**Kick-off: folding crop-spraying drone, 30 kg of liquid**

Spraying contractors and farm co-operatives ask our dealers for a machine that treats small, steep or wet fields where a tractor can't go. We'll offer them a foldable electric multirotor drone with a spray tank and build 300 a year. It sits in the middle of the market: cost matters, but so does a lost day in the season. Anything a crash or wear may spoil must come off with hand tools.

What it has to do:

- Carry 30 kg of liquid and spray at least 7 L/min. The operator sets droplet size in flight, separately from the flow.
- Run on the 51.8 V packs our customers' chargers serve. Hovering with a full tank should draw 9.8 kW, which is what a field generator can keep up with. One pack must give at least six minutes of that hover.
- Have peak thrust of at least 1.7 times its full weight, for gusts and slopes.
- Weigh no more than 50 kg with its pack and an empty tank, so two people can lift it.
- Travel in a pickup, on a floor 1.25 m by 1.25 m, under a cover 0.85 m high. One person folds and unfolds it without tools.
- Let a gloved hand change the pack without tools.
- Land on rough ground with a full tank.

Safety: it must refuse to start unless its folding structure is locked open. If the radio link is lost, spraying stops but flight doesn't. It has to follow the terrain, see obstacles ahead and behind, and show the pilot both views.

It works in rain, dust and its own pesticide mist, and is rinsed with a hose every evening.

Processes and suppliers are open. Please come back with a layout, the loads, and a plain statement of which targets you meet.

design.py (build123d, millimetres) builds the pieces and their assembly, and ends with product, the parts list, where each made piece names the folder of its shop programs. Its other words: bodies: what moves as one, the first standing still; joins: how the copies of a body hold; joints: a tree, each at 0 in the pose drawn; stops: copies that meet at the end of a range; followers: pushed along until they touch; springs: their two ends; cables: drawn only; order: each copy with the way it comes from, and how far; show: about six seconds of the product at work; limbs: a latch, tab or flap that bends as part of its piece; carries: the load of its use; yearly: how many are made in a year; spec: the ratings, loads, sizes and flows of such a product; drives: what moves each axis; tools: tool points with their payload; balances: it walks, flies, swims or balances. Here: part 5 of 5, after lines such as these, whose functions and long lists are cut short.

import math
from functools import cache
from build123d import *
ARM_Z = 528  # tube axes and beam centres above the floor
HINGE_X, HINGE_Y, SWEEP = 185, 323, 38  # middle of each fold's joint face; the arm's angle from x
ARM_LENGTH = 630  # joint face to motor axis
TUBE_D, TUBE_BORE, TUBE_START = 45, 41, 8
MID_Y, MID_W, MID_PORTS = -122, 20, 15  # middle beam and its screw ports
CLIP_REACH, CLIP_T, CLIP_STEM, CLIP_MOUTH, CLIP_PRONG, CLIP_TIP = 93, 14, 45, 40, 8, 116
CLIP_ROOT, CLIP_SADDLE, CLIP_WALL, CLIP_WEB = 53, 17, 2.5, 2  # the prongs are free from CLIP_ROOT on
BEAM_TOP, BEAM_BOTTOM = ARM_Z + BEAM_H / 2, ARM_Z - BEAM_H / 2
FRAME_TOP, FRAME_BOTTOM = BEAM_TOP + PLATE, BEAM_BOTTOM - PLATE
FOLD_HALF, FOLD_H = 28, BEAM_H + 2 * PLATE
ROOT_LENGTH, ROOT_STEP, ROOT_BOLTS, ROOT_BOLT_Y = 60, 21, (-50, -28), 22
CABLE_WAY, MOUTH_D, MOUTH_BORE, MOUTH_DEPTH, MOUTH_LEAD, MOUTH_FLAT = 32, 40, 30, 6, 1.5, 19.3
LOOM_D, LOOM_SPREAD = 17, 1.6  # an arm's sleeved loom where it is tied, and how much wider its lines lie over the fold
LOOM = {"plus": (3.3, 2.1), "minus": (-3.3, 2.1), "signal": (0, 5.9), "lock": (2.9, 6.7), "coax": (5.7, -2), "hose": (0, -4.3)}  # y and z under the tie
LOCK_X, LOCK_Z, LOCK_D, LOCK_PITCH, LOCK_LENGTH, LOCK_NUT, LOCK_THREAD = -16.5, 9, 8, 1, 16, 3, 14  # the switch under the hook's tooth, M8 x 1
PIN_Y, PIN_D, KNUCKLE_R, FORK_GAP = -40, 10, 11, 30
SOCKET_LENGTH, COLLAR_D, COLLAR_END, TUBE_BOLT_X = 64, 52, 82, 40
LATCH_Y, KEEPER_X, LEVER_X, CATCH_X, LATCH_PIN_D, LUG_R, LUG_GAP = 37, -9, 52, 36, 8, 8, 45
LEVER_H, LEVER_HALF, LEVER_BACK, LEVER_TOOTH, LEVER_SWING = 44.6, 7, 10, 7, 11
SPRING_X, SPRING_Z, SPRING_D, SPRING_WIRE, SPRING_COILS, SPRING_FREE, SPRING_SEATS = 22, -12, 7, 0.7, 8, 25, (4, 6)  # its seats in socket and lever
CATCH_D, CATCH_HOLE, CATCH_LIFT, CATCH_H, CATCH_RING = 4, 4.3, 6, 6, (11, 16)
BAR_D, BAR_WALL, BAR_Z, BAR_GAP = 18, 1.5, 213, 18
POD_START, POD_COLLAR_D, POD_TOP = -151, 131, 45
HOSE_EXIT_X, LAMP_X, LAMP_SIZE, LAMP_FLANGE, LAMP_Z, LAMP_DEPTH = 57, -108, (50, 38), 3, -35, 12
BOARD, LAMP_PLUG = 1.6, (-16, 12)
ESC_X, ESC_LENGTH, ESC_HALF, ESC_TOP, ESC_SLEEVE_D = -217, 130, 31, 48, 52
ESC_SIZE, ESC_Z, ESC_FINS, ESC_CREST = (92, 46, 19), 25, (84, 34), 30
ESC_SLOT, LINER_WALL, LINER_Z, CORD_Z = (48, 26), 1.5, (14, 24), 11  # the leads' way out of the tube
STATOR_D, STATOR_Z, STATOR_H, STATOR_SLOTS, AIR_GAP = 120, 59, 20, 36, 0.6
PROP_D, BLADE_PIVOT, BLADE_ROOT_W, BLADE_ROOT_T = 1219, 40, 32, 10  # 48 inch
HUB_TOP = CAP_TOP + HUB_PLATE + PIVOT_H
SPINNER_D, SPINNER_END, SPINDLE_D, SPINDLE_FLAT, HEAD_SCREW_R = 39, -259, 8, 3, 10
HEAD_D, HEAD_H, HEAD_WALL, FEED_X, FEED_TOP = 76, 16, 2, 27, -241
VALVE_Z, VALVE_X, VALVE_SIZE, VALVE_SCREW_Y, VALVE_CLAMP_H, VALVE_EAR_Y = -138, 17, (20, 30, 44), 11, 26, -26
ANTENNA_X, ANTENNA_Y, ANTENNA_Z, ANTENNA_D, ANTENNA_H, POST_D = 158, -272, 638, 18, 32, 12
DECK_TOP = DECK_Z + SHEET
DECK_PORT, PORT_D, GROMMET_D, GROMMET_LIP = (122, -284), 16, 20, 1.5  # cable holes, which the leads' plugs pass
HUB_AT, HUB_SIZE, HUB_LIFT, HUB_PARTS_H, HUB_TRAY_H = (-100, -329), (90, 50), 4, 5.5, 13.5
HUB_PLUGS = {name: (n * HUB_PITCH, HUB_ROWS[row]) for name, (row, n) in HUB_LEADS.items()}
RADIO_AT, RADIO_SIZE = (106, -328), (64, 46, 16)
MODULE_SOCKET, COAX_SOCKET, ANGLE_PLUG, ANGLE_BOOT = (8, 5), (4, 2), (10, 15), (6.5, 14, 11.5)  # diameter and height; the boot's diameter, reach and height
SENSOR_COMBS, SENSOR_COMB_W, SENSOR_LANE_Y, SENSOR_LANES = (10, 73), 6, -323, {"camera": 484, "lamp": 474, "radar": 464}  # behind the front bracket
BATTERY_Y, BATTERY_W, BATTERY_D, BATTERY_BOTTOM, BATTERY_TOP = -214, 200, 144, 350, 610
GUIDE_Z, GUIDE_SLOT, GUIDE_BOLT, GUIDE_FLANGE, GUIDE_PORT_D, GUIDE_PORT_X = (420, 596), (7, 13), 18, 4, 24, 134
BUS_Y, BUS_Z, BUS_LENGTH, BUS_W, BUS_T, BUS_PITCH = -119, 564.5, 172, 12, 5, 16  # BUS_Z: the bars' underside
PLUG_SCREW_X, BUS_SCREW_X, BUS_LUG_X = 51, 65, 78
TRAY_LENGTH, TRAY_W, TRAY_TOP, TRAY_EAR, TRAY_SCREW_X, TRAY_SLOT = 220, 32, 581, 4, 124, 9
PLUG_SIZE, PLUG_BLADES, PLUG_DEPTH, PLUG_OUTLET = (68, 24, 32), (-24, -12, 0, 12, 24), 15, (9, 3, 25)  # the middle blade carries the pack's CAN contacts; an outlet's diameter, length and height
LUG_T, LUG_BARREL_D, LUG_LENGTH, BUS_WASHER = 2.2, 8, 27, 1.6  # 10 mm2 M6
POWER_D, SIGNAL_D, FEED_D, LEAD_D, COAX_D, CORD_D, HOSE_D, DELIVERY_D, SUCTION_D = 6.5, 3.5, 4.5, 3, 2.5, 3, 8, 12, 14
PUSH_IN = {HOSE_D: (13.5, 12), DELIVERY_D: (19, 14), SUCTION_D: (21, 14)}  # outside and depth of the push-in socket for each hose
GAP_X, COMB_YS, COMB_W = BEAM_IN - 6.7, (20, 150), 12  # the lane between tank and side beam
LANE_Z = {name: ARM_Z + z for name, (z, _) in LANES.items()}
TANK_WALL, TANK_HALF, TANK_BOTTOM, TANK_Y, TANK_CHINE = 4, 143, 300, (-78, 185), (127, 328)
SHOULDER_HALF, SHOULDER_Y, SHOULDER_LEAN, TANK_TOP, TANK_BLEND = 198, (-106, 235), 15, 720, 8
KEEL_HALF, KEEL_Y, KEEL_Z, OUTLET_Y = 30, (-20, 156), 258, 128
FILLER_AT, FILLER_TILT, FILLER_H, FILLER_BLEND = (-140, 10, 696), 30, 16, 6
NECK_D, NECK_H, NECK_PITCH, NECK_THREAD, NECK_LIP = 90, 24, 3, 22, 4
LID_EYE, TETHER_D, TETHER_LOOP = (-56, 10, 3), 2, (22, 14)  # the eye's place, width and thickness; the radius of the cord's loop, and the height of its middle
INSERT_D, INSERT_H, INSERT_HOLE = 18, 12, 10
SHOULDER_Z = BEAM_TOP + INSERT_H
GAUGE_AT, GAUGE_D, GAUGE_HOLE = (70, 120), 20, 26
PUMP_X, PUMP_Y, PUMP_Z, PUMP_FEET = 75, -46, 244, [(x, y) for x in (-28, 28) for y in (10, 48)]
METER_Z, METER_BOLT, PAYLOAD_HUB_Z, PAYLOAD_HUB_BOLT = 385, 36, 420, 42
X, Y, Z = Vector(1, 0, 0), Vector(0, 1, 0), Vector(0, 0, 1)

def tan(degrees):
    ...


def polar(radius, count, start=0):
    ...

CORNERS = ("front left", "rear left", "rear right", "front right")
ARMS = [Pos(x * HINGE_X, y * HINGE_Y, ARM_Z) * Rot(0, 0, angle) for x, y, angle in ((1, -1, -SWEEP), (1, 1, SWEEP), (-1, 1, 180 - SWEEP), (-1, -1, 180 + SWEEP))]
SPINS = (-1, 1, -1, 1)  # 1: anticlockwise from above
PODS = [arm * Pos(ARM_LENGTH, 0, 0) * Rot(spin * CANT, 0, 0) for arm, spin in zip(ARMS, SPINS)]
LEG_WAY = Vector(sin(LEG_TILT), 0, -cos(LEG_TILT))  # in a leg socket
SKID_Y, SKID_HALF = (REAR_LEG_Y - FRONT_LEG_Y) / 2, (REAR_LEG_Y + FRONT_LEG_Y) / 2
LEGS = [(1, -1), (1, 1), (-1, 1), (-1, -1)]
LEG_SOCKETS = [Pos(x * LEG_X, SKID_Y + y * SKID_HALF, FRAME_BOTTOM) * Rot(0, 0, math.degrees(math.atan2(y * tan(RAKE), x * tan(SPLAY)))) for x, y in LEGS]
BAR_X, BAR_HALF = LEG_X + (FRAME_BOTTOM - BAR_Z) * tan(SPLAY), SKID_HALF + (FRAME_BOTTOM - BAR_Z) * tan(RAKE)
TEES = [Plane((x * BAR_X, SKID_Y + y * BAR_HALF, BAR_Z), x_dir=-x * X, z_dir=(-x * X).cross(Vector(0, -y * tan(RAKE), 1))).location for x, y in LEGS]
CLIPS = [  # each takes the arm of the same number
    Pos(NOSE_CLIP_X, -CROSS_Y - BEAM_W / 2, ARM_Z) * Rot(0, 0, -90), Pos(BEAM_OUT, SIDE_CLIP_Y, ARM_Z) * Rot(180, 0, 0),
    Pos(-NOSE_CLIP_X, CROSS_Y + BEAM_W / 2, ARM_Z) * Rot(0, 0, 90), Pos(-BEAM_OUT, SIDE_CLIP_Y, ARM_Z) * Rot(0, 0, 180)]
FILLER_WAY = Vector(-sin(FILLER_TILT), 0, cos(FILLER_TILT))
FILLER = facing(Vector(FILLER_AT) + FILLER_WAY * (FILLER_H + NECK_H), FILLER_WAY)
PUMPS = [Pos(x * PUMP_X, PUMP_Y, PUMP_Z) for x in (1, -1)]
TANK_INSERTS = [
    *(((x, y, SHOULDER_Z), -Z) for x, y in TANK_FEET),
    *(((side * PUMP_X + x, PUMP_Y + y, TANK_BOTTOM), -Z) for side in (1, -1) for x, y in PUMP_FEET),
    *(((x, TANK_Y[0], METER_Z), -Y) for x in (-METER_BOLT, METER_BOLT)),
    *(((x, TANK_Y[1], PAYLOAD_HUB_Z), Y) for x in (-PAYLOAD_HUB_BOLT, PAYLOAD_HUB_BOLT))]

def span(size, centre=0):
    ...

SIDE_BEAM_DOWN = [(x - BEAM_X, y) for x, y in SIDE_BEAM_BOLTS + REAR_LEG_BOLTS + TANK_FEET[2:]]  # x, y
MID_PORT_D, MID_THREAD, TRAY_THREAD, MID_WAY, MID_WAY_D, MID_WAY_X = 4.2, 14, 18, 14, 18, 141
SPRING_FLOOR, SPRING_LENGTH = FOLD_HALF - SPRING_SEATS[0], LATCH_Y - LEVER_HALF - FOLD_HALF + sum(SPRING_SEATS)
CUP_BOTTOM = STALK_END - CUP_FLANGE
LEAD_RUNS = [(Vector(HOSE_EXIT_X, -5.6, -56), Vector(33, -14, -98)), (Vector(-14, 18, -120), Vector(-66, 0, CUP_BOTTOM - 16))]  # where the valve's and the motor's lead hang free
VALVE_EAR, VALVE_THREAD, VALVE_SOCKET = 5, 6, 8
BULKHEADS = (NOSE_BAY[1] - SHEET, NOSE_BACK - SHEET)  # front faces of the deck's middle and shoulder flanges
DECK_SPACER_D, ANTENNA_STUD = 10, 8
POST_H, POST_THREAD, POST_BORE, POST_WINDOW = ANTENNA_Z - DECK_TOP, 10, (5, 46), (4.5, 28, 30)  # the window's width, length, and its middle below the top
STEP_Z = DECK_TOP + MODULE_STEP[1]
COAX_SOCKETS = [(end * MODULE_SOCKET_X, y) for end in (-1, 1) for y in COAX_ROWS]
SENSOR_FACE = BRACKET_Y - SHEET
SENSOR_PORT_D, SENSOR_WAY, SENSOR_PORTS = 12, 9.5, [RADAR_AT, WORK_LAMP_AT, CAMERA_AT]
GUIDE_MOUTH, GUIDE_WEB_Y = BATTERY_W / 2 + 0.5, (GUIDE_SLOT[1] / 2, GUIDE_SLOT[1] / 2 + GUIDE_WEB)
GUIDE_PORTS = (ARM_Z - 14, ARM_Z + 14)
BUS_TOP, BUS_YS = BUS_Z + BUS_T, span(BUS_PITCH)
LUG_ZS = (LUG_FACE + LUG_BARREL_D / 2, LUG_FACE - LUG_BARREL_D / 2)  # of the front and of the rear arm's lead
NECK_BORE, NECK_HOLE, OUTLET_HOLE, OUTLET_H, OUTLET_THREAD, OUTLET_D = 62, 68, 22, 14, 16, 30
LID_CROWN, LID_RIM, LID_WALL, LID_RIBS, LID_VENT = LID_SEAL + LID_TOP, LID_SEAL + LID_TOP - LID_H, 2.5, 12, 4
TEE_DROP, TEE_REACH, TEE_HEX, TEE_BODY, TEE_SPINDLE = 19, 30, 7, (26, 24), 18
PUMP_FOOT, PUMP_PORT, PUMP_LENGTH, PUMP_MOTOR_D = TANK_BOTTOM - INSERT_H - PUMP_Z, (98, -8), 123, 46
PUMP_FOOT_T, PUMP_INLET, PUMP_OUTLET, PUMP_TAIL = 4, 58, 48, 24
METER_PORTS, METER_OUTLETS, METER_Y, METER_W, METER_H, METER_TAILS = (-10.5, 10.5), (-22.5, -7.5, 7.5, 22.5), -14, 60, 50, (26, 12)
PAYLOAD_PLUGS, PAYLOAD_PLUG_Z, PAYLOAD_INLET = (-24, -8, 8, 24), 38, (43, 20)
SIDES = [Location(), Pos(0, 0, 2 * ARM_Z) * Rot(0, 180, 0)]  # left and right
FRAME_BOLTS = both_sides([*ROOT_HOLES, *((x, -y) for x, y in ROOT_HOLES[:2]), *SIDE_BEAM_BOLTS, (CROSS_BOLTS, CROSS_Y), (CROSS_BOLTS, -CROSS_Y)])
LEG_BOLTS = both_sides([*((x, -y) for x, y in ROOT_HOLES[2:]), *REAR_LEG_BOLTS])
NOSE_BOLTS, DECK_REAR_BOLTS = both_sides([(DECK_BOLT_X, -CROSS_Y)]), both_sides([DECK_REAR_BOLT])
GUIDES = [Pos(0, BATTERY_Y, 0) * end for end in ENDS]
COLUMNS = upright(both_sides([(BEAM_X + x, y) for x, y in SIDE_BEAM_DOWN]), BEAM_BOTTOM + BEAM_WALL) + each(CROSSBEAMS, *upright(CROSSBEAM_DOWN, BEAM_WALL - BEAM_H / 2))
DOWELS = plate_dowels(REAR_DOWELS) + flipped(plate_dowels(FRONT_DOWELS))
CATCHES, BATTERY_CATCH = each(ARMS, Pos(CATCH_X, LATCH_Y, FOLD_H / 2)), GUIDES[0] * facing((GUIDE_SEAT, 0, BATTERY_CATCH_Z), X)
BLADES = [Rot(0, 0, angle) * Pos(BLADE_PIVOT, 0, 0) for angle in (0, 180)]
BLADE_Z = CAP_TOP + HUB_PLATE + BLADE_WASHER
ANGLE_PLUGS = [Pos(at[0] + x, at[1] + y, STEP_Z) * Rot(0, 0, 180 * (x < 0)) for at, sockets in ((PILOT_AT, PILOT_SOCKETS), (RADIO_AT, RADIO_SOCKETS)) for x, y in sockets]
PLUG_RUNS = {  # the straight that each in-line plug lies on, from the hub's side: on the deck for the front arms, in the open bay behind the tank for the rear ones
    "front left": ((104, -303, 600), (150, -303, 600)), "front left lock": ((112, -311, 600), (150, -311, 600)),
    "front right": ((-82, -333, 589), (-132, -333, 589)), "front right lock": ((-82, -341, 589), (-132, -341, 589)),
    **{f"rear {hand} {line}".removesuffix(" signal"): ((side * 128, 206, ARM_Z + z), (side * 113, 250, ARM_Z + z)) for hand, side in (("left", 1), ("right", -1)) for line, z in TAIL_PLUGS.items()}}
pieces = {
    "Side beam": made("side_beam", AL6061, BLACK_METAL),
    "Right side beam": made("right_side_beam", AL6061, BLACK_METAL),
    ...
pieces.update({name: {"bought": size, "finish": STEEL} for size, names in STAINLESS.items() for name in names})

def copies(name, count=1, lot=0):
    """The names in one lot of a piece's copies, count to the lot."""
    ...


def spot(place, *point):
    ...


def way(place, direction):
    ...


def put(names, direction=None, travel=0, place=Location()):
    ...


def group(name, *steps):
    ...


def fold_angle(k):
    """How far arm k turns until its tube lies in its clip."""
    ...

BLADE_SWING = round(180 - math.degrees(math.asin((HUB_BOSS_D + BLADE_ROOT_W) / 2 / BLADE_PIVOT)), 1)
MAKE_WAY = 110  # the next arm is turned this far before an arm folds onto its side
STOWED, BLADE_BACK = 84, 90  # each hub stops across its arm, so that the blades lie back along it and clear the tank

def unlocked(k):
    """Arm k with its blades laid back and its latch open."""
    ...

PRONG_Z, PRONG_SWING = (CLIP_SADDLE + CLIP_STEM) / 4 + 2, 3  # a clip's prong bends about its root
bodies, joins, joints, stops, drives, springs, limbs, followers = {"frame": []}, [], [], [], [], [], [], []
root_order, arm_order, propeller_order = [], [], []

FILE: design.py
for k, (corner, arm, pod, spin) in enumerate(zip(CORNERS, ARMS, PODS, SPINS)):
    def n(name, count=1):
        return copies(name, count, k) if count > 1 else f"{name}-{k + 1}"

    hand, ahead = "CCW" if spin > 0 else "CW", CORNERS[k - 1]
    tube, blades = f"{hand} arm tube-{k // 2 + 1}", copies(f"{hand} blade", 2, k // 2)
    lens = ("Green lens-1", "Red lens-1", "Red lens-2", "Green lens-2")[k]
    antenna = [f"Rod antenna-{k}"] if "rear" in corner else []
    root_mouth, socket_mouth = n("Mouth ring", 2)
    outer, inner, spacers, washers = n("Bearing outer ring", 2), n("Bearing inner ring", 2), n("Bearing spacer", 2), n("Blade washer", 4)

    bodies[f"{corner} arm"] = [
        tube, lens, socket_mouth, *antenna, *outer, *spacers,
        *map(n, ("Hinge socket", "Lever pin", "Lever washer", "Lever nut", "Catch body", "Latch spring", "Slot liner", "Stack spring", "Motor mount", "Left pod shell", "Right pod shell", "Neck bolt", "Pod bolt", "Lamp board",
                 "Left sleeve", "Right sleeve", "Motor controller", "Motor base", "Stator", "Stalk boot", "Boot ring", "Stalk", "Stalk cup", "Atomizer motor", "Spray head", "Valve clamp", "Valve clamp screw", "Valve")),
        *(copy for name, count in (("Hinge bush", 2), ("Pinch screw", 2), ("Pod nut", 2), ("Sleeve screw", 4), ("Motor screw", 4), ("Boot sleeve", 2), ("Boot screw", 2), ("Stalk bolt", 2), ("Stalk nut", 2),
                                   ("Cup screw", 3), ("Head screw", 3), ("Valve screw", 2), ("Tube bolt", 2), ("Lead plug", 2)) for copy in n(name, count))]
    bodies[f"{corner} lever"], bodies[f"{corner} catch pin"] = [n("Latch lever")], [n("Catch pin")]
    bodies[f"{corner} bell"] = [*inner, *washers, *n("Hub screw", 4), *n("Blade bolt", 2), *n("Pivot sleeve", 2), *n("Wave washer", 2),
                                *map(n, ("Inner spacer", "Magnet ring", "Rotor cap", "Rotor skirt", "Rotor shaft", "Shaft washer", "Shaft screw", "Propeller hub", "Hub cover"))]
    bodies[f"{corner} disc"] = [n("Atomizer shaft"), n("Spray disc"), n("Disc screw")]

    joins += [
        [tube, n("Hinge socket"), "glue"], [n("Motor mount"), tube, "clamp"], [n("Slot liner"), tube, "glue"],
        [root_mouth, n("Hinge root"), "glue"], [socket_mouth, n("Hinge socket"), "glue"], [n("Loom anchor"), n("Hinge root"), "glue"], [n("Loom tie"), n("Loom anchor"), "tie"],
        *([bush, n("Hinge socket"), "press"] for bush in n("Hinge bush", 2)), [n("Left sleeve"), tube, "clamp"], [n("Right sleeve"), tube, "clamp"],
        *([rod, n("Left sleeve"), "clamp"] for rod in antenna), [n("Lamp board"), lens, "glue"], [n("Valve clamp"), n("Stalk"), "clamp"],
        [n("Stator"), n("Motor base"), "glue"], [n("Magnet ring"), n("Rotor cap"), "glue"], [n("Rotor skirt"), n("Magnet ring"), "glue"], [n("Rotor shaft"), n("Rotor cap"), "press"],
        *([race, n("Motor base"), "press"] for race in outer), *([race, n("Rotor shaft"), "press"] for race in inner)]

    joints += [
        {"name": f"{corner} fold", "type": "hinge", "on": "frame", "moves": f"{corner} arm", "at": spot(arm, 0, PIN_Y, 0), "axis": [0, 0, -1], "range": [0, fold_angle(k)],
         "after": {**unlocked(k), **unlocked(k - 1), f"{ahead} fold": MAKE_WAY}, "holds_by": [n("Latch lever"), n("Keeper pin")]},
        {"name": f"{corner} catch", "type": "slide", "on": f"{corner} arm", "moves": f"{corner} catch pin", "at": spot(arm, CATCH_X, LATCH_Y, FOLD_H / 2), "axis": [0, 0, 1],
         "range": [0, CATCH_LIFT], "holds_by": "hand"},
        {"name": f"{corner} latch", "type": "hinge", "on": f"{corner} arm", "moves": f"{corner} lever", "at": spot(arm, LEVER_X, LATCH_Y, 0), "axis": [0, 0, -1], "range": [0, LEVER_SWING],
         "after": {f"{corner} catch": CATCH_LIFT}, "holds_by": [n("Catch pin"), n("Latch lever")]},
        {"name": f"{corner} rotor", "type": "hinge", "on": f"{corner} arm", "moves": f"{corner} bell", "at": spot(pod, 0, 0, STATOR_Z), "axis": way(pod, spin * Z)},
        {"name": f"{corner} atomizer", "type": "hinge", "on": f"{corner} arm", "moves": f"{corner} disc", "at": spot(pod, 0, 0, SPINNER_END), "axis": way(pod, -Z)}]
    for side, blade, place, washer in zip(("outer", "inner"), blades, BLADES, washers[1::2]):
        name = f"{corner} {side} blade"
        bodies[name] = [blade]
        joints.append({"name": f"{name} pivot", "type": "hinge", "on": f"{corner} bell", "moves": name, "at": spot(pod * place, 0, 0, BLADE_Z + BLADE_ROOT_T / 2), "axis": way(pod, Z),
                       "range": [-BLADE_SWING, BLADE_SWING], "holds_by": [washer, blade]})
        stops += [{"joint": f"{name} pivot", "at": end, "between": [blade, n("Propeller hub")]} for end in (-BLADE_SWING, BLADE_SWING)]
    stops += [
        {"joint": f"{corner} fold", "at": 0, "between": [n("Hinge socket"), n("Hinge root")]}, {"joint": f"{corner} fold", "at": fold_angle(k), "between": [tube, n("Arm clip")]},
        {"joint": f"{corner} latch", "at": 0, "between": [n("Latch lever"), n("Keeper pin")]},
        {"joint": f"{corner} latch", "at": LEVER_SWING, "between": [n("Latch lever"), n("Hinge socket")]},
        *({"joint": f"{corner} catch", "at": end, "between": [n("Catch pin"), n("Catch body")]} for end in (0, CATCH_LIFT))]
    drives += [{"joint": f"{corner} rotor", "by": [n("Stator"), n("Magnet ring")], "rated": 10, "peak": 18, "speed": 3380 * 6},
               {"joint": f"{corner} atomizer", "by": [n("Atomizer motor"), n("Atomizer shaft")], "rated": 0.04, "peak": 0.1, "speed": 8500 * 6}]
    springs.append({"copy": n("Latch spring"), "from": [f"{corner} arm", spot(arm, SPRING_X, SPRING_FLOOR, SPRING_Z)],
                    "to": [f"{corner} lever", spot(arm, SPRING_X, SPRING_FLOOR + SPRING_LENGTH, SPRING_Z)]})
    for name, end in ((f"{corner} clip prong A", 1), (f"{corner} clip prong B", -1)):
        low, high = sorted((end * (CLIP_SADDLE / 2 + 2), end * TUBE_D))
        limbs.append({"name": name, "of": n("Arm clip"), "box": [[CLIP_ROOT, -CLIP_T, low], [CLIP_TIP + 1, CLIP_T, high]], "at": spot(CLIPS[k], CLIP_ROOT, 0, end * PRONG_Z),
                      "axis": way(CLIPS[k], -end * Y), "range": [0, PRONG_SWING]})
        followers.append({"joint": name, "between": [name, tube], "toward": -1})

    root_order += [
        group(f"{corner} root", put(n("Hinge root")), put(n("Loom anchor"), -X, 25, arm), put(n("Lock switch"), Y, 25, arm), put(root_mouth, X, 20, arm),
              put(n("Keeper shim"), Y, 20, arm), put(n("Keeper pin"), Z, 75), put(n("Keeper washer"), -Z, 15), put(n("Keeper nut"), -Z, 15)),
        put(f"@{corner} root", Z, 70)]
    arm_order += [
        group(f"{corner} bell", put(n("Rotor cap")), put(n("Magnet ring"), -Z, 10, pod), put(n("Rotor skirt"), -Z, 10, pod), put(n("Rotor shaft"), Z, 55, pod)),
        group(f"{corner} motor", put(n("Motor base")), put([outer[1], inner[1]], -Z, 55, pod), put([spacers[1], n("Inner spacer")], -Z, 45, pod), put([outer[0], inner[0]], -Z, 30, pod),
              put(spacers[0], -Z, 20, pod), put(n("Stack spring"), -Z, 10, pod), put(n("Stator"), Z, 30, pod), put(f"@{corner} bell", Z, 45, pod), put(n("Shaft washer"), -Z, 20, pod), put(n("Shaft screw"), -Z, 30, pod)),
        group(f"{corner} lamp", put(lens), put(n("Lamp board"), Z, 10, pod)),
        group(f"{corner} spinner", put([n("Atomizer motor"), n("Atomizer shaft")]), put(n("Stalk cup"), Z, 10, pod), put(n("Cup screw", 3), Z, 35, pod), put(n("Spray head"), -Z, 40, pod),
              put(n("Head screw", 3), -Z, 30, pod), put(n("Spray disc"), -Z, 15, pod), put(n("Disc screw"), -Z, 15, pod)),
        group(f"{corner} arm", put(n("Hinge socket")), put(n("Hinge bush", 2)[0], Z, 40), put(n("Hinge bush", 2)[1], -Z, 40), put(tube, X, 80, arm),
              put(n("Tube bolt", 2)[0], Z, 15), put(n("Tube bolt", 2)[1], -Z, 15), put(socket_mouth, -X, 20, arm), put(n("Slot liner"), Z, 20, pod),
              put(n("Motor mount"), X, 75, pod), put(n("Pinch screw", 2), Y, 35, pod), put(f"@{corner} motor", Z, 20, pod), put(n("Motor screw", 4), -Z, 70, pod),
              put(n("Stalk boot"), -Z, 10, pod), put(n("Boot sleeve", 2), -Z, 35, pod), put(n("Boot ring"), -Z, 30, pod), put(n("Boot screw", 2), -Z, 45, pod),
              put(n("Left sleeve"), Y, 40, pod), put([n("Motor controller"), *antenna], -Y, 60, pod), put(n("Right sleeve"), -Y, 40, pod), put(n("Sleeve screw", 4), Y, 50, pod),
              put(n("Left pod shell"), Y, 75, pod), put(f"@{corner} lamp", -Y, 50, pod), put(n("Right pod shell"), -Y, 75, pod),
              put([n("Neck bolt"), n("Pod bolt")], Y, 110, pod), put(n("Pod nut", 2), -Y, 50, pod),
              put(n("Stalk"), -Z, 30, pod), put(n("Valve clamp"), -Z, 70, pod), put(n("Valve clamp screw"), -X, 20, pod), put(n("Valve"), X, 20, pod), put(n("Valve screw", 2), X, 30, pod),
              put(f"@{corner} spinner", -Z, 30, pod), put(n("Stalk bolt", 2), Y, 45, pod), put(n("Stalk nut", 2), -Y, 15, pod),
              put(n("Lead plug", 2)[0], -Y, 20, pod), put(n("Lead plug", 2)[1], Y, 20, pod)),
        put(f"@{corner} arm", X, 30, arm), put(n("Hinge pin"), Z, 75), put(n("Hinge washer"), -Z, 15), put(n("Hinge nut"), -Z, 15),
        put(n("Latch spring"), Y, 20, arm), put(n("Latch lever"), Y, 25, arm), put(n("Lever pin"), Z, 75), put(n("Lever washer"), -Z, 15), put(n("Lever nut"), -Z, 15),
        {"put": [n("Loom tie")], "in_place": "tied"}]
    propeller_order += [
        put([n("Catch body"), n("Catch pin")], Z, 20), put(n("Propeller hub"), Z, 10, pod), put(n("Pivot sleeve", 2), Z, 20, pod), put(washers[::2], Z, 20, pod), put(blades, Z, 30, pod),
        put(washers[1::2], Z, 10, pod), put(n("Wave washer", 2), Z, 10, pod), put(n("Hub cover"), Z, 10, pod), put(n("Hub screw", 4) + n("Blade bolt", 2), Z, 40, pod)]

for k, (side, pump) in enumerate(zip(("Left", "Right"), PUMPS)):
    name = f"{side.lower()} pump"
    bodies[f"{name} rotor"] = [f"Pump rotor-{k + 1}"]
    joints.append({"name": name, "type": "hinge", "on": "frame", "moves": f"{name} rotor", "at": spot(pump, 0, 60, 0), "axis": [0, 1, 0]})
    drives.append({"joint": name, "by": [f"{side} pump-1", f"Pump rotor-{k + 1}"], "rated": 0.15, "peak": 0.3, "speed": 3000 * 6})

bodies.update({"battery": ["Battery-1"], "battery catch pin": ["Battery catch pin-1"], "filler lid": ["Filler lid-1", "Lid seal-1", "Vent valve-1"]})
joints += [
    {"name": "battery catch", "type": "slide", "on": "frame", "moves": "battery catch pin", "at": spot(BATTERY_CATCH, 0, 0, 0), "axis": [1, 0, 0], "range": [0, CATCH_LIFT],
     "holds_by": ["Battery catch pin-1", "Battery catch body-1"]},
    {"name": "battery", "type": "slide", "on": "frame", "moves": "battery", "at": [0, BATTERY_Y, ARM_Z], "axis": [0, 0, 1], "range": [0, 300], "comes_out": True,
     "after": {"battery catch": CATCH_LIFT}, "holds_by": ["Battery catch pin-1", "Battery-1"]},
    {"name": "filler lid", "type": "screw", "on": "frame", "moves": "filler lid", "at": spot(FILLER, 0, 0, 0), "axis": list(FILLER_WAY), "pitch": NECK_PITCH, "range": [0, 6 * 360],
     "comes_out": True, "holds_by": ["Lid seal-1", "Filler neck-1"]}]
stops += [{"joint": "battery", "at": 0, "between": ["Battery-1", "Battery guide-1"]}, {"joint": "filler lid", "at": 0, "between": ["Lid seal-1", "Filler neck-1"]},
          *({"joint": "battery catch", "at": end, "between": ["Battery catch pin-1", "Battery catch body-1"]} for end in (0, CATCH_LIFT))]

BEAM_NAMES = ("Side beam-1", "Right side beam-1")
SIDE_COLUMNS, CROSS_COLUMNS = len(SIDE_BEAM_DOWN), copies("Crush column", len(COLUMNS))[2 * len(SIDE_BEAM_DOWN):]
joins += [
    *([column, beam, "glue"] for k, beam in enumerate(BEAM_NAMES) for column in copies("Crush column", SIDE_COLUMNS, k)[-2:]),  # no plate covers those at the tank's feet
    *([saddle, "Crossbar-2", "clamp"] for saddle in copies("Radar saddle", 2)),
    *([dowel, plate, "press"] for k, plate in enumerate(("Rear plate-1", "Front bottom plate-1")) for dowel in copies("Frame dowel", len(DOWELS) // 2, k)),
    ["Hub potting-1", "Hub tray-1", "glue"], ["Hub board-1", "Hub potting-1", "glue"],
    *([name, "Bus tray-1", "press"] for name in copies("Slot grommet", 4)), *([name, "Sensor bracket-1", "glue"] for name in copies("Sensor comb", 2)),
    *([name, "Deck-1", "snap"] for name in copies("Deck grommet", 2)),
    *([name, f"Front {plate} plate-1", "snap"] for k, plate in enumerate(("bottom", "top")) for name in copies("Plate grommet", 2, k)),
    *([name, "Middle beam-1", "snap"] for name in copies("Beam grommet", 2)), *([name, f"Sensor bracket-{1 + k // 3}", "press"] for k, name in enumerate(copies("Port bush", 5))),
    *([name, f"Battery guide-{k + 1}", "snap"] for k in range(2) for name in copies("Guide grommet", 2, k)),
    *([name, beam, "glue"] for k, beam in enumerate(BEAM_NAMES) for name in copies("Loom comb", 2, k)),
    ["Lid seal-1", "Filler lid-1", "press"], ["Vent valve-1", "Filler lid-1", "snap"],
    ["Damping pad-1", "Deck-1", "glue"], ["Flight controller-1", "Damping pad-1", "glue"],
    *([insert, "Tank-1", "weld"] for insert in copies("Tank insert", len(TANK_INSERTS))), ["Outlet boss-1", "Tank-1", "weld"], ["Filler neck-1", "Tank-1", "weld"],  # spin welds
    ["Gauge grommet-1", "Tank-1", "snap"], ["Level gauge-1", "Gauge grommet-1", "press"]]

order = [
    put("Side beam-1"), put("Middle beam-1", -X, 20), put("Right side beam-1", -X, 20), put(copies("Beam grommet", 2), -Y, 25),
    *(step for k, side in enumerate(SIDES) for step in (put(copies("Crush column", SIDE_COLUMNS, k), Z, 55), put(copies("Loom comb", 2, k), -X, 10, side))),
    *(put(copies(name, 2, k), X, 35, side) for k, side in enumerate(SIDES) for name in ("Crush sleeve", "Middle beam screw")),
    put(["Front bottom plate-1", "Rear plate-1"], -Z, 20),
    *(step for k, end in enumerate((0, None, 1, None)) for step in (
        *([put(f"Crossbeam-{end + 1}", Z, 60)] if end is not None else []),
        put(f"Arm clip-{k + 1}", X, 20, CLIPS[k]), put(copies("Crush sleeve", 2, k + 2), -X, 25, CLIPS[k]),
        put(copies("Clip screw", 2, k), -X, 40, CLIPS[k]), put(copies("Clip washer", 2, k), X, 15, CLIPS[k]), put(copies("Clip nut", 2, k), X, 15, CLIPS[k]))),
    put(CROSS_COLUMNS, Z, 55), *root_order,
    *(step for k, guide in enumerate(GUIDES) for step in (
        put(f"Battery guide-{k + 1}", -X, 30, guide), put(copies("Crush sleeve", 2, k + 6), X, 25, guide), put(copies("Guide screw", 2, k), X, 40, guide),
        put(copies("Guide nut", 2, k), -X, 15, guide), put(copies("Guide grommet", 2, k), -Y, 10, guide))),
    put(["Front top plate-1", "Rear plate-2"], Z, 20), put(copies("Plate grommet", 2), -Z, 10), put(copies("Plate grommet", 2, 1), Z, 10),
    put(copies("Frame dowel", len(DOWELS)), Z, 65), put(copies("Frame bolt", len(FRAME_BOLTS)), Z, 70), put(copies("Frame nut", len(FRAME_BOLTS)), -Z, 15), put("Key screw-1", -X, 15),

    group("landing gear", put("Skid-1"),
          *(step for k, (tee, socket) in enumerate(zip(TEES, LEG_SOCKETS)) for step in (
              *([put("Skid-2", -X, 60)] if k == 2 else []),
              put(f"Leg socket-{k + 1}", -LEG_WAY, 45, socket), put(f"Skid bolt-{k + 1}", Y, 50, socket), put(f"Skid nut-{k + 1}", -Y, 15, socket),
              put(f"Bar clamp B-{k + 1}", -Z, 25, tee), *([put(f"Crossbar-{k + 1}", Z, 25, tee)] if k < 2 else []), put(f"Bar clamp A-{k + 1}", Z, 25, tee),
              put([*copies("Clamp bolt", 2, k), *copies("Clamp screw", 2, k), f"Crossbar bolt-{k + 1}"], Z, 50, tee), put(copies("Clamp nut", 5, k), -Z, 25, tee))),
          put("Terrain radar-1", -Z, 20), put(copies("Radar saddle", 2), Z, 25), put(copies("Saddle screw", 4), Z, 25)),
    put("@landing gear", -Z, 30), put(copies("Leg bolt", len(LEG_BOLTS)), Z, 75),

    group("bus", put("Bus tray-1"), put(copies("Bus nut", 8), Z, 25), put(copies("Slot grommet", 4), Z, 20), put(copies("Bus bar", 2), Z, 20), put(copies("Bus screw", 4), Z, 30),
          put(["Battery socket-1", *copies("Socket contact", len(PLUG_BLADES))], Z, 15), put(copies("Bus washer", 4), Z, 15), put(copies("Terminal screw", 4), Z, 30)),
    put("@bus", Z, 20), put(copies("Tray screw", 2), Z, 30),

    group("hub", put("Hub tray-1"), put("Hub board-1", Z, 15), {"put": ["Hub potting-1"], "in_place": "poured"}),
    group("deck", put("Deck-1"), put(copies("Deck grommet", 2), Z, 10), put("@hub", Z, 20), put(["Damping pad-1", "Radio-1", *copies("Antenna post", 2)], Z, 70),
          put("Flight controller-1", Z, 40), put(copies("Board screw", 2) + copies("Radio screw", 2) + copies("Post screw", 2), -Z, 15), put(copies("Stub antenna", 2), Z, 35), put(copies("Angle plug", len(ANGLE_PLUGS)), Z, 20)),
    group("front sensors", put("Sensor bracket-1"), put(copies("Port bush", 3), Y, 10), put(["Obstacle radar-1", "Camera-1", "Work lamp-1"], -Y, 20),
          put(copies("Sensor screw", 6) + copies("Sensor screw", 2, 6), Y, 35), put(copies("Sensor comb", 2), Y, 15)),
    group("rear sensors", put("Sensor bracket-2"), put(copies("Port bush", 5)[3:], -Y, 10), put(["Obstacle radar-2", "Camera-2"], Y, 20), put(copies("Sensor screw", 6, 1), -Y, 35)),
    put(copies("Deck spacer", 4), Z, 15), put("@deck", Z, 30), put("@front sensors", -Z, 20), put("@rear sensors", -Z, 20),
    put(copies("Deck bolt", 2) + copies("Deck screw", 2) + copies("Tail bolt", 2), Z, 85), put(copies("Bracket nut", 4), -Z, 110),
    *({"put": [nut], "path": [[0, 0, -25], [-x, 0, 0], [0, 0, -150]]} for nut, (x, _) in zip(copies("Bracket nut", 2, 2), DECK_REAR_BOLTS)),
    put(copies("Sensor plug", 3), Y, 20),

    *arm_order,
    put(copies("Cable lug", 4, 1), Z, 25), put(copies("Cable lug", 4), Z, 20), put(copies("Bus washer", 4, 1), Z, 15), put(copies("Lug screw", 4), Z, 30),
    put("Bus gasket-1", Z, 25), put("Bus cover-1", Z, 25), put(copies("Cover screw", 2) + copies("Cover bolt", 4), Z, 30),
    put([f"{name}-{k}" for name in ("Signal plug", "Lock plug") for k in (1, 4)], Z, 30),
    *(put([f"Signal plug-{k + 2}", f"Lock plug-{k + 2}", f"Coax plug-{k + 1}"], -X, 40, side) for k, side in enumerate(SIDES)),
    put("Nose cover-1", -Y, 150), put(copies("Nose screw", 4), Y, 15),

    group("filler lid", put("Filler lid-1"), put(["Lid seal-1", "Vent valve-1"], -FILLER_WAY, 30)),
    group("tank", put("Tank-1"), *(put([f"Tank insert-{k + 1}" for k, (_, out) in enumerate(TANK_INSERTS) if out == direction], direction, 15) for direction in (-Z, -Y, Y)),
          put("Outlet boss-1", -Z, 15), put("Outlet seal-1", -Z, 10), put(["Tee stud-1", "Outlet tee-1"], -Z, 20), put("Gauge grommet-1", Z, 10), put("Level gauge-1", Z, 410),
          put("Filler neck-1", FILLER_WAY, 10), put("Strainer-1", FILLER_WAY, 80), put("@filler lid", FILLER_WAY, 30),
          put(["Left pump-1", "Pump rotor-1"], -Z, 40), put(["Right pump-1", "Pump rotor-2"], -Z, 40), put(copies("Pump screw", 8), -Z, 60),
          put("Payload hub-1", Y, 20), put(copies("Case screw", 2, 1), Y, 30)),
    put("@tank", Z, 360), put(copies("Tank bolt", 4), -Z, 65), put("Flow meter-1", -Y, 20), put(copies("Case screw", 2), -Y, 30),
    *propeller_order, put("Battery-1", Z, 300), put(["Battery catch body-1", "Battery catch pin-1"], X, 65)]


# ================================================================ cables and hoses
# Rails
#   51.8 V (58.8 full), 190 A loaded and 460 A for seconds: battery (its switch and fuse cut everything), socket, bus bars, and an unbroken 10 mm2 pair with its own lugs to each motor controller.
#   51.8 V, 3 A, for flight: one fused outlet of the socket, to the hub board. There three fuses of 0.5 A each feed a surge clamp and a 100 V converter:
#     12 V, 1 A, twice: to the flight controller's two inputs, either of which carries it and the radio. Nothing else hangs on them.
#     12 V, 1 A: to the front radar, front camera and work lamp.
#   51.8 V, 10 A, for spraying (3 A at work, 5.7 A with both pumps at peak): the socket's other fused outlet, straight to the payload hub, which gives 12 V, 1 A to its sensors.
#   From each motor controller: 51.8 V, 1 A to its atomizer motor, and 12 V, 1 A to its lamp and valve.
# Loads
#   Rotor motor: three 10 mm2 phase leads (98 A hovering, 180 A peak) from its controller, which senses the rotor from them; no brake or encoder.
#   Atomizer motor, valve, lamp board: a lead each from the same controller.
#   Pumps, flow meter, level gauge, terrain radar, rear radar, rear camera: a lead each from the payload hub.
#   Antennas: coax from the radio.
#   Lock switches: two cores each from the hub board, fed by the flight controller's four switch inputs.
# Signals, all through the hub board
#   Throttle: a PWM core of its own to each motor controller, with CAN 1 as its backup. CAN 1 also brings the pack's charge, current, cell voltages and heat, in the supply lead.
#   CAN 2 serves the payload hub and the radars, so a fault in the wet gear cannot silence a rotor. Both are stars at 250 kbit/s, ended with 60 ohms in the middle.
#   Each camera has a video core; the rear one's runs in the payload hub's signal lead. Both go on in the video lead to the radio, which encodes them for the handset.
# Failsafe
#   A lost link, a low battery or the handset's stop button stops the pumps and atomizers and shuts the valves. The rotors keep running: the aircraft hovers, then flies home or lands.
#   The rotors cannot be started unless all four lock switches answer; a cut lead reads as an open latch. One that drops out in flight makes the aircraft land.
#   The rotors stop only once it has landed, beyond 60 degrees of tilt, or on the pilot's guarded two-stick command.
# Supply and signal leads have their cores in one sheath. They are potted in at the hub board and end in sealed, keyed plugs; those that leave the deck are 8 across at most, and are threaded largest first.
# An arm's loom runs unbroken through its hinge. It comes off at two lugs under the bus cover, the flow meter's push-in socket, its small plugs and its tie.
# From the tie over the fold the loom has a braided sleeve, to which the shock cord is tied, so no lug or plug feels the cord
# Hoses are polyurethane, and go into push-in sockets. The open drop to each spray head is pushed over its nipple, but is drawn only up to the tip
RED, BLACK, PALE = "#a02018 plastic", "black rubber", "#e4e4d6 plastic"
WAY_Z = DECK_TOP + 24.5  # the lane over the deck
HUB_PLUG_Z = DECK_TOP + HUB_LIFT + BOARD
SLACK_R, SLACK_STEP = 17, 12.5
cables = []


def on(body, place, *points):
    return [(body, Vector(spot(place, *point))) for point in points]


def lay(d, finish, *points):
    """A cable along corners, each a point of the frame or a body and a point; its bends are as wide as they can be, up to six diameters."""
    points = [point if len(point) == 2 else ("frame", Vector(point)) for point in points]
    runs = [b - a for (_, a), (_, b) in zip(points, points[1:])]
    turns = [0, *(tan(a.get_angle(b) / 2) for a, b in zip(runs, runs[1:])), 0]
    through = [(*points[0], runs[0])]
    for k, (body, corner) in enumerate(points[1:-1], 1):
        if turns[k] < 0.01:
            through.append((body, corner, runs[k]))
            continue
        radius = min(6 * d, *((runs[i].length - 1) / (turns[i] + turns[i + 1]) for i in (k - 1, k)))
        back, ahead = (run.normalized() * radius * turns[k] for run in runs[k - 1:k + 1])
        bend = Edge.make_tangent_arc(corner - back, back, corner + ahead)
        steps = 1 + int(turns[k] * 4)
        through += [(body, bend @ (i / steps), bend % (i / steps)) for i in range(steps + 1)]
    through.append((*points[-1], runs[-1]))
    cables.append({"d": d, "finish": finish, "through": [[body, list(point), list(heading.normalized())] for body, point, heading in through]})


def from_hub(plug, z=WAY_Z, lane=None):
    """Up from the hub board, and over to its lane across the deck."""
    x, y, _ = Vector(HUB_AT) + Vector(HUB_PLUGS[plug])
    return [(x, y, HUB_PLUG_Z), (x, y, z), *([(x + 20, lane, z)] if lane else [])]


def down_port(side, seat, *heights):
    """Through one of eight seats in a deck grommet; the first lies straight behind the hinge root, and they count forward round the inside."""
    x, y = polar(PORT_D / 2 - 2.4, 8, 180 - SWEEP)[seat]
    return [(side * (DECK_PORT[0] + x), DECK_PORT[1] + y, height) for height in heights]


def through_guide(side, port, u, v, length=36):
    """Forward end first, through a grommet of a battery guide: u outward and v up from its middle."""
    return [(side * (GUIDE_PORT_X + u), y, GUIDE_PORTS[port] + v) for y in span(length, BATTERY_Y + side * sum(GUIDE_WEB_Y) / 2)]


GUIDE_SEATS = {"plus": (-1, -6.5), "minus": (6, -3), "signal": (-1, 8), "lock": (-7, 5), "coax": (-5.5, 0), "payload": (-8, -2), "supply": (-2, -0.5)}  # in a battery guide's upper grommet
BEAM_SEATS = {"signal": 0, "coax": 1, "payload": 2, "lock": 3}  # round the middle beam's


def along_tank(side, lane):
    """Through the middle beam, and along the tank in its lane."""
    x, up = polar(4.5, 4, 60)[BEAM_SEATS[lane]]
    return [*((side * (MID_WAY_X + x), y, ARM_Z + up) for y in span(44, MID_Y)), *((side * GAP_X, y, LANE_Z[lane]) for y in (-66, TANK_Y[1] - 8))]


def to_tail(side, seat, top, lane):
    """Down from the deck, through the battery guide, and on along the tank."""
    u, v = GUIDE_SEATS[lane]
    return [*down_port(side, seat, top, FRAME_TOP + 2, GUIDE_PORTS[1] - 5), *through_guide(side, 1, u, v, 49), *along_tank(side, lane)]


def fold_lane(k, lane):
    """Where a line lies under the tie of arm k, as y and z."""
    y, z = LOOM[lane]
    return y * math.prod(LEGS[k]), z


def to_fold(k, lane, behind):
    """From a corner so far behind a hinge root, under the tie and into its bore."""
    return on("frame", ARMS[k], *((x - ROOT_LENGTH, *fold_lane(k, lane)) for x in (-behind, -1)))


def over_fold(k, lane):
    """On over the fold into the tube, where a loose coil pays out what the fold takes."""
    y, z = (LOOM_SPREAD * v for v in fold_lane(k, lane))
    start = math.degrees(math.atan2(z, y))
    coil = [(SOCKET_LENGTH + SLACK_STEP * n, *polar(min(SLACK_R, 10 + 2 * min(n, 20 - n)), 1, start + 45 * n)[0]) for n in range(21)]
    return (on("frame", ARMS[k], (-2 * MOUTH_DEPTH, y, z))
            + on(f"{CORNERS[k]} arm", ARMS[k], (TUBE_BOLT_X - 10, y, z), (TUBE_BOLT_X + 5, y, z), *coil, (coil[-1][0] + 2 * SLACK_STEP, *coil[-1][1:])))


def through_plug(name, before=12, after=12):
    """The corners before and after the straight that an in-line plug lies on."""
    start, end = map(Vector, PLUG_RUNS[name])
    along = (end - start).normalized()
    return [tuple(start - along * before), tuple((start + end) / 2), tuple(end + along * after)]


def into_angle_plug(k, before=10):
    _, reach, z = ANGLE_BOOT
    return [tuple(spot(ANGLE_PLUGS[k], x, 0, z)) for x in (reach + before, reach - 4)]


def from_radio(k, z):
    """Up from one of the radio's coax sockets."""
    x, y, _ = Vector(RADIO_AT) + Vector(COAX_SOCKETS[k])
    return [(x, y, STEP_Z + COAX_SOCKET[1]), (x, y, z)]


def into(mouth, inward, hose_d):
    """A hose's end in a push-in socket."""
    return [tuple(Vector(mouth) + inward * depth) for depth in (0, PUSH_IN[hose_d][1])]


COAX_Z, BACK_LANE = STEP_Z + 11.5, BULKHEADS[0] - 3.5  # the coax leaves the radio under the other lanes; the strip behind the modules
TO_ARMS = {  # each arm's signal and lock leads, from the hub board to the loom's tie
    "front left": [*from_hub("front left", lane=-302.5), (80, -302.5, WAY_Z), *through_plug("front left", 4, 10), (160, -280, 603), *down_port(1, 7, 603, 546)],
    "front left lock": [*from_hub("front left lock", lane=-306), (80, -306, WAY_Z), *through_plug("front left lock", 4, 15), (165, -287, 598), *down_port(1, 0, 598, 546)],
    "front right": [*from_hub("front right", 589), *through_plug("front right", 19, 16), (-148, -285, 607), *down_port(-1, 7, 607, 550)],
    "front right lock": [*from_hub("front right lock", 593), *through_plug("front right lock", 27, 21), (-154, -294, 601), *down_port(-1, 0, 601, 557)],
    "rear left": [*from_hub("rear left", lane=BACK_LANE), (106, BACK_LANE, WAY_Z), *to_tail(1, 5, WAY_Z, "signal")],
    "rear left lock": [*from_hub("rear left lock", 592, BACK_LANE), (107, BACK_LANE, 592), *to_tail(1, 6, 592, "lock")],
    "rear right": [*from_hub("rear right", 600), *to_tail(-1, 5, 600, "signal")],
    "rear right lock": [*from_hub("rear right lock"), *to_tail(-1, 6, WAY_Z, "lock")],
    "rear left coax": [*from_radio(2, COAX_Z), *to_tail(1, 4, COAX_Z, "coax")],
    "rear right coax": [*from_radio(0, COAX_Z), (30, BACK_LANE, 587), (-104, BACK_LANE, 587), *to_tail(-1, 2, 587, "coax")]}
METER_OUT_Z, METER_IN_Z, METER_PORT_Y = METER_Z + METER_H / 2 + METER_TAILS[1], METER_Z - METER_H / 2 - METER_TAILS[0], TANK_Y[0] - INSERT_H + METER_Y
VALVE_TOP, VALVE_BOTTOM = VALVE_Z + VALVE_SIZE[2] / 2, VALVE_Z - VALVE_SIZE[2] / 2

for k, (corner, pod, (side, end)) in enumerate(zip(CORNERS, PODS, LEGS)):
    def in_pod(*points):
        return on(f"{corner} arm", pod, *points)

    def to_controller(x, y, z):
        return in_pod((ESC_X - 50, y, z), (ESC_X + x, y, z), (ESC_X + x, y, ESC_Z))

    hand, rear = side * end, end > 0
    for pole, lane, finish, y in zip((1, -1), ("plus", "minus"), (RED, BLACK), span(BUS_PITCH, BUS_Y)):
        z = LUG_ZS[rear]
        if rear:
            run = [(side * (GAP_X - 4 + 4 * pole), y, z), (side * GAP_X, y + 45, LANE_Z[lane] + 3), *((side * GAP_X, v, LANE_Z[lane]) for v in (y + 75, TANK_Y[1]))]
        else:
            x = side * (155 - 4 * pole)
            run = [(x, y, z), (x, BUS_Y - 42, z), *through_guide(side, 1, *GUIDE_SEATS[lane], 19)[::-1]]
        lay(POWER_D, finish, *((side * x, y, z) for x in (BUS_LUG_X + LUG_LENGTH, TRAY_LENGTH / 2 + 1)), *run, *to_fold(k, lane, 22 + 6 * pole), *over_fold(k, lane),
            *to_controller(4 * pole, -hand * 4 * pole, 1))

    def to_tie(name, lane):
        return [*TO_ARMS[name], *(through_plug(name, 4, 20) if rear else []), *to_fold(k, lane, 7 if rear else 17)]

    lay(SIGNAL_D, BLACK, *to_tie(corner, "signal"), *over_fold(k, "signal"), *to_controller(-10, hand * 9, 4))
    lay(COAX_D, BLACK, *to_tie(f"{corner} lock", "lock"),
        *on("frame", ARMS[k], (14 - ROOT_LENGTH, fold_lane(k, "lock")[0], 13), (LOCK_X, 2, LOCK_Z + 2), (LOCK_X, FOLD_HALF + LOCK_NUT - LOCK_LENGTH, LOCK_Z)))
    if rear:
        lay(COAX_D, BLACK, *to_tie(f"{corner} coax", "coax"), *over_fold(k, "coax"), *in_pod((ESC_X - 60, 0, -12), (ESC_X, 0, -12), (ESC_X, 0, -ESC_SLEEVE_D / 2 + 3)))

    x = side * METER_OUTLETS[2 + rear]
    if rear:
        run = [(x, METER_PORT_Y, 458), (side * GAP_X, METER_PORT_Y, 466), *((side * GAP_X, y, LANE_Z["hose"]) for y in (-20, TANK_Y[1]))]
    else:
        run = [(x, METER_PORT_Y, 478), (side * GUIDE_PORT_X, METER_PORT_Y - 8, 478), *through_guide(side, 0, 1, 0, 30)[::-1]]
    lay(HOSE_D, PALE, *into((x, METER_PORT_Y, METER_OUT_Z), -Z, HOSE_D)[::-1], *run, *to_fold(k, "hose", 32), *over_fold(k, "hose"),
        *in_pod((ESC_X - 28, -hand * 8, -12), (-90, -hand * 8, -12), (-30, 0, 0), (HOSE_EXIT_X + 2, 0, 0), (HOSE_EXIT_X - 2, 0, -56), (FEED_X, 0, VALVE_TOP + 24),
                *into((FEED_X, 0, VALVE_TOP + VALVE_SOCKET), -Z, HOSE_D)))
    lay(HOSE_D, PALE, *in_pod(*into((FEED_X, 0, VALVE_BOTTOM - VALVE_SOCKET), Z, HOSE_D)[::-1], (FEED_X, 0, FEED_TOP)))
    # the shock cord is stretched by a third, and draws the loom back into the tube with 15 N as the arm opens; it pulls against the tie
    lay(CORD_D, BLACK, *in_pod(*((x - ARM_LENGTH, 0, 0) for x in (SOCKET_LENGTH, SOCKET_LENGTH + 20 * SLACK_STEP)), *((ESC_X - ESC_SLOT[0] / 2 + x, 0, CORD_Z) for x in (-24, 3))))

    face, height = ESC_X + ESC_SIZE[0] / 2, ESC_Z + 3.5
    for y in (-POWER_D - 1, 0, POWER_D + 1):
        lay(POWER_D, BLACK, *in_pod((face, y, height), (-52, y, height), (-51, y, STATOR_Z - 4)))
    lay(COAX_D, BLACK, *in_pod((face, 16, height), (POD_START + 5, 16, height), (POD_START + 14, 26.5, 8), (POD_START + 16, 26, -12),
                               (LAMP_X + LAMP_PLUG[0], LAMP_PLUG[1], LAMP_Z + 2 + BOARD)))
    valve_run, motor_run = ([tuple(point) for point in run] for run in LEAD_RUNS)
    for y, way_down in ((-1, [*valve_run, (33, -11, VALVE_TOP)]), (1, [(HOSE_EXIT_X, 5.6, -56), (24, 22, -88), *motor_run, (-SPINNER_D / 2 - 8, 0, CUP_BOTTOM - 16)])):
        lay(COAX_D, BLACK, *in_pod((ESC_X + 14, y * 3, ESC_Z), (ESC_X + 14, y * 3, 2), (-150, y * 8, 2), (HOSE_EXIT_X, y * 5.6, 2), *way_down))

for side in (1, -1):
    (y, z), tee, port = PUMP_PORT, KEEL_Z - OUTLET_H - TEE_DROP, side * METER_PORTS[1]
    inlet, outlet, y, z = side * (PUMP_X + PUMP_INLET), side * (PUMP_X - PUMP_OUTLET), PUMP_Y + y, PUMP_Z + z
    lay(SUCTION_D, PALE, *into((side * TEE_REACH, OUTLET_Y, tee), -side * X, SUCTION_D)[::-1], (side * (TEE_REACH + 10), OUTLET_Y, tee), (inlet, OUTLET_Y, z), *into((inlet, y + PUMP_TAIL, z), -Y, SUCTION_D))
    lay(DELIVERY_D, PALE, *into((outlet, y - PUMP_TAIL, z), Y, DELIVERY_D)[::-1], (outlet, y - 40, z), (port, METER_PORT_Y, z + 8), *into((port, METER_PORT_Y, METER_IN_Z), Z, DELIVERY_D))

outlet_x, outlet_z, tail_y = PLUG_SIZE[0] / 2 + PLUG_OUTLET[1], BUS_TOP + PLUG_OUTLET[2], TANK_Y[1] + INSERT_H + 11
upper, lower = ([(x, tail_y, PAYLOAD_HUB_Z + end * PAYLOAD_PLUG_Z) for x in PAYLOAD_PLUGS] for end in (1, -1))
lay(FEED_D, RED, *from_hub("supply", 594), *down_port(-1, 4, 592, 533), *through_guide(-1, 1, *GUIDE_SEATS["supply"], 12), (-115, BUS_Y, outlet_z), (-outlet_x, BUS_Y, outlet_z))
feed = along_tank(1, "payload")[:-1]
lay(FEED_D, RED, (outlet_x, BUS_Y, outlet_z), *((118, y, outlet_z) for y in (BUS_Y, BUS_Y - 46)), (120, BUS_Y - 50, feed[0][2]), *feed, (GAP_X, TANK_Y[1] - 3, LANE_Z["payload"]), (111, tail_y, 525),
    *((x, tail_y, PAYLOAD_HUB_Z + PAYLOAD_INLET[1]) for x in (90, PAYLOAD_INLET[0])))
lay(SIGNAL_D, BLACK, *from_hub("payload"), *to_tail(-1, 1, WAY_Z, "payload")[:-1], (-GAP_X, tail_y, LANE_Z["payload"]), (upper[0][0], tail_y, ARM_Z - 20), upper[0])
lay(SIGNAL_D, BLACK, *from_hub("pilot A", lane=-334), *into_angle_plug(0))
lay(SIGNAL_D, BLACK, *from_hub("pilot B", 602), *into_angle_plug(1))
lay(SIGNAL_D, BLACK, *into_angle_plug(2, 4)[::-1], *into_angle_plug(3, 4))
lay(SIGNAL_D, BLACK, *from_hub("video", lane=-338), (-55, -345, 594), (35, -345, 594), *into_angle_plug(4))
for plug, lane, seat, (x, z) in zip(("radar", "lamp", "camera"), (-311.5, -314.6, -317.7), (1, 2, 3), SENSOR_PORTS):
    height = SENSOR_LANES[plug]
    loop = {"radar": [(-8, SENSOR_LANE_Y, height), (-8, SENSOR_LANE_Y, z)], "lamp": [(-8, SENSOR_LANE_Y, height)], "camera": [(-4, SENSOR_LANE_Y, height)]}[plug]
    lay(LEAD_D, BLACK, *from_hub(plug, lane=lane), (98 + 2 * seat, lane, WAY_Z), *down_port(1, seat, 584, height), (DECK_PORT[0] - 6, SENSOR_LANE_Y, height),
        (sum(SENSOR_COMBS) / 2, SENSOR_LANE_Y, height), *loop, (x, SENSOR_LANE_Y, z), (x, SENSOR_FACE, z))
window_z = ANTENNA_Z - POST_WINDOW[2] + 4
for side, way_there in ((1, [*from_radio(3, COAX_Z), (ANTENNA_X, -322, COAX_Z)]), (-1, [*from_radio(1, COAX_Z), (54, -312, 591), *((x, BACK_LANE, 582) for x in (48, -100)), (-113, -315, window_z)])):
    x = side * ANTENNA_X
    lay(COAX_D, BLACK, *way_there, (x, -302, window_z), (x, ANTENNA_Y, window_z), (x, ANTENNA_Y, ANTENNA_Z - ANTENNA_STUD))
for plug, (x, z) in zip(upper[1:3], (SENSOR_PORTS[0], SENSOR_PORTS[2])):
    lay(LEAD_D, BLACK, plug, (plug[0], tail_y, 488), (-x, 290, z), (-x, -SENSOR_FACE, z))
lay(LEAD_D, BLACK, upper[3], (upper[3][0], tail_y, 520), *((GAUGE_AT[0], SHOULDER_Y[1] + 4, z) for z in (SHOULDER_Z - 10, TANK_TOP + 6)), (GAUGE_AT[0], GAUGE_AT[1] + 17, TANK_TOP + 6))
for plug, side in ((lower[0], -1), (lower[3], 1)):
    lay(SIGNAL_D, BLACK, plug, (plug[0], tail_y, 340), *((side * PUMP_X, y, PUMP_Z + 16) for y in (TANK_Y[1] + 10, PUMP_Y + PUMP_LENGTH)))
lay(LEAD_D, BLACK, lower[2], (lower[2][0], tail_y, 320), *((122, y, TANK_BOTTOM - 8) for y in (TANK_Y[1] + 10, TANK_Y[0] - 8)), (52, METER_PORT_Y, METER_Z + 16),
    (METER_W / 2, METER_PORT_Y, METER_Z + 16))
# the lid's tether ends in a loose noose round the collar, and goes round with it
eye, noose = LID_EYE[0] - 1, [(x, y, -NECK_H - 5) for x, y in polar(NECK_D / 2 + 4, 12, 210)]
bight = [(eye - TETHER_LOOP[0] + x, 0, TETHER_LOOP[1] + z) for x, z in polar(TETHER_LOOP[0], 12)[:8]]
lay(TETHER_D, "#8a96c8 plastic", *on("filler lid", FILLER, (eye, 0, LID_RIM), *bight, (eye - 8, 0, -NECK_H - 5), *noose))
bar_y = SKID_Y + BAR_HALF
lay(FEED_D, "#77705c plastic", lower[1], (lower[1][0], tail_y, 350), (-194, bar_y - 52, 330), (-BAR_X + 22, bar_y - 20, BAR_Z - 8), (-140, bar_y, BAR_Z - 30),
    (-70, bar_y, BAR_Z - 19), (-39, bar_y, BAR_Z - 19))

# ================================================================ at work: it sprays, lands, and is folded for the road
def at_corners(*names):
    return [f"{corner} {name}" for corner in CORNERS for name in names]


show = [
    {"move": {**{name: 720 + spin * STOWED for name, spin in zip(at_corners("rotor"), SPINS)}, **dict.fromkeys([*at_corners("atomizer"), "left pump", "right pump"], 720)},
     "seconds": 3, "steady": True},
    {"move": {**dict.fromkeys(at_corners("outer blade pivot"), BLADE_BACK), **dict.fromkeys(at_corners("inner blade pivot"), -BLADE_BACK),
              **dict.fromkeys(at_corners("catch"), CATCH_LIFT)}, "seconds": 1},
    {"move": dict.fromkeys(at_corners("latch"), LEVER_SWING), "seconds": 0.4},
    {"move": {**{name: fold_angle(k) for k, name in enumerate(at_corners("fold"))}, **dict.fromkeys(at_corners("catch"), CATCH_LIFT - 1)}, "seconds": 2}]

product = {
    "name": "Folding agricultural spraying drone",
    "yearly": 300,
    "pieces": pieces,
    "bodies": bodies,
    "joins": joins,
    "joints": joints,
    "stops": stops,
    "drives": drives,
    "springs": springs,
    "limbs": limbs,
    "followers": followers,
    "tools": [{"on": "Tank-1", "at": [0, sum(TANK_Y) / 2, BEAM_BOTTOM], "payload_kg": 30}],
    "balances": True,
    "cables": cables,
    "order": order,
    "show": show,
    "carries": [{"on": ["Tank-1"], "newtons": 300}],
    "spec": {
        "grams": 40600,
        "volts": 51.8,
        "watts": 9800,  # hovering with a full tank
        "flows": [{"of": "water", "bar": 0.05, "in": list(Vector(FILLER_AT)), "out": [TEE_REACH - 1, OUTLET_Y, KEEL_Z - OUTLET_H - TEE_DROP], "bore": 8}],
        "loads": [{"on": f"Propeller hub-{k + 1}", "newtons": 350, "way": way(pod, Z), "at": spot(pod, 0, 0, HUB_TOP)} for k, pod in enumerate(PODS)],  # peak thrust, rounded up
    },
}
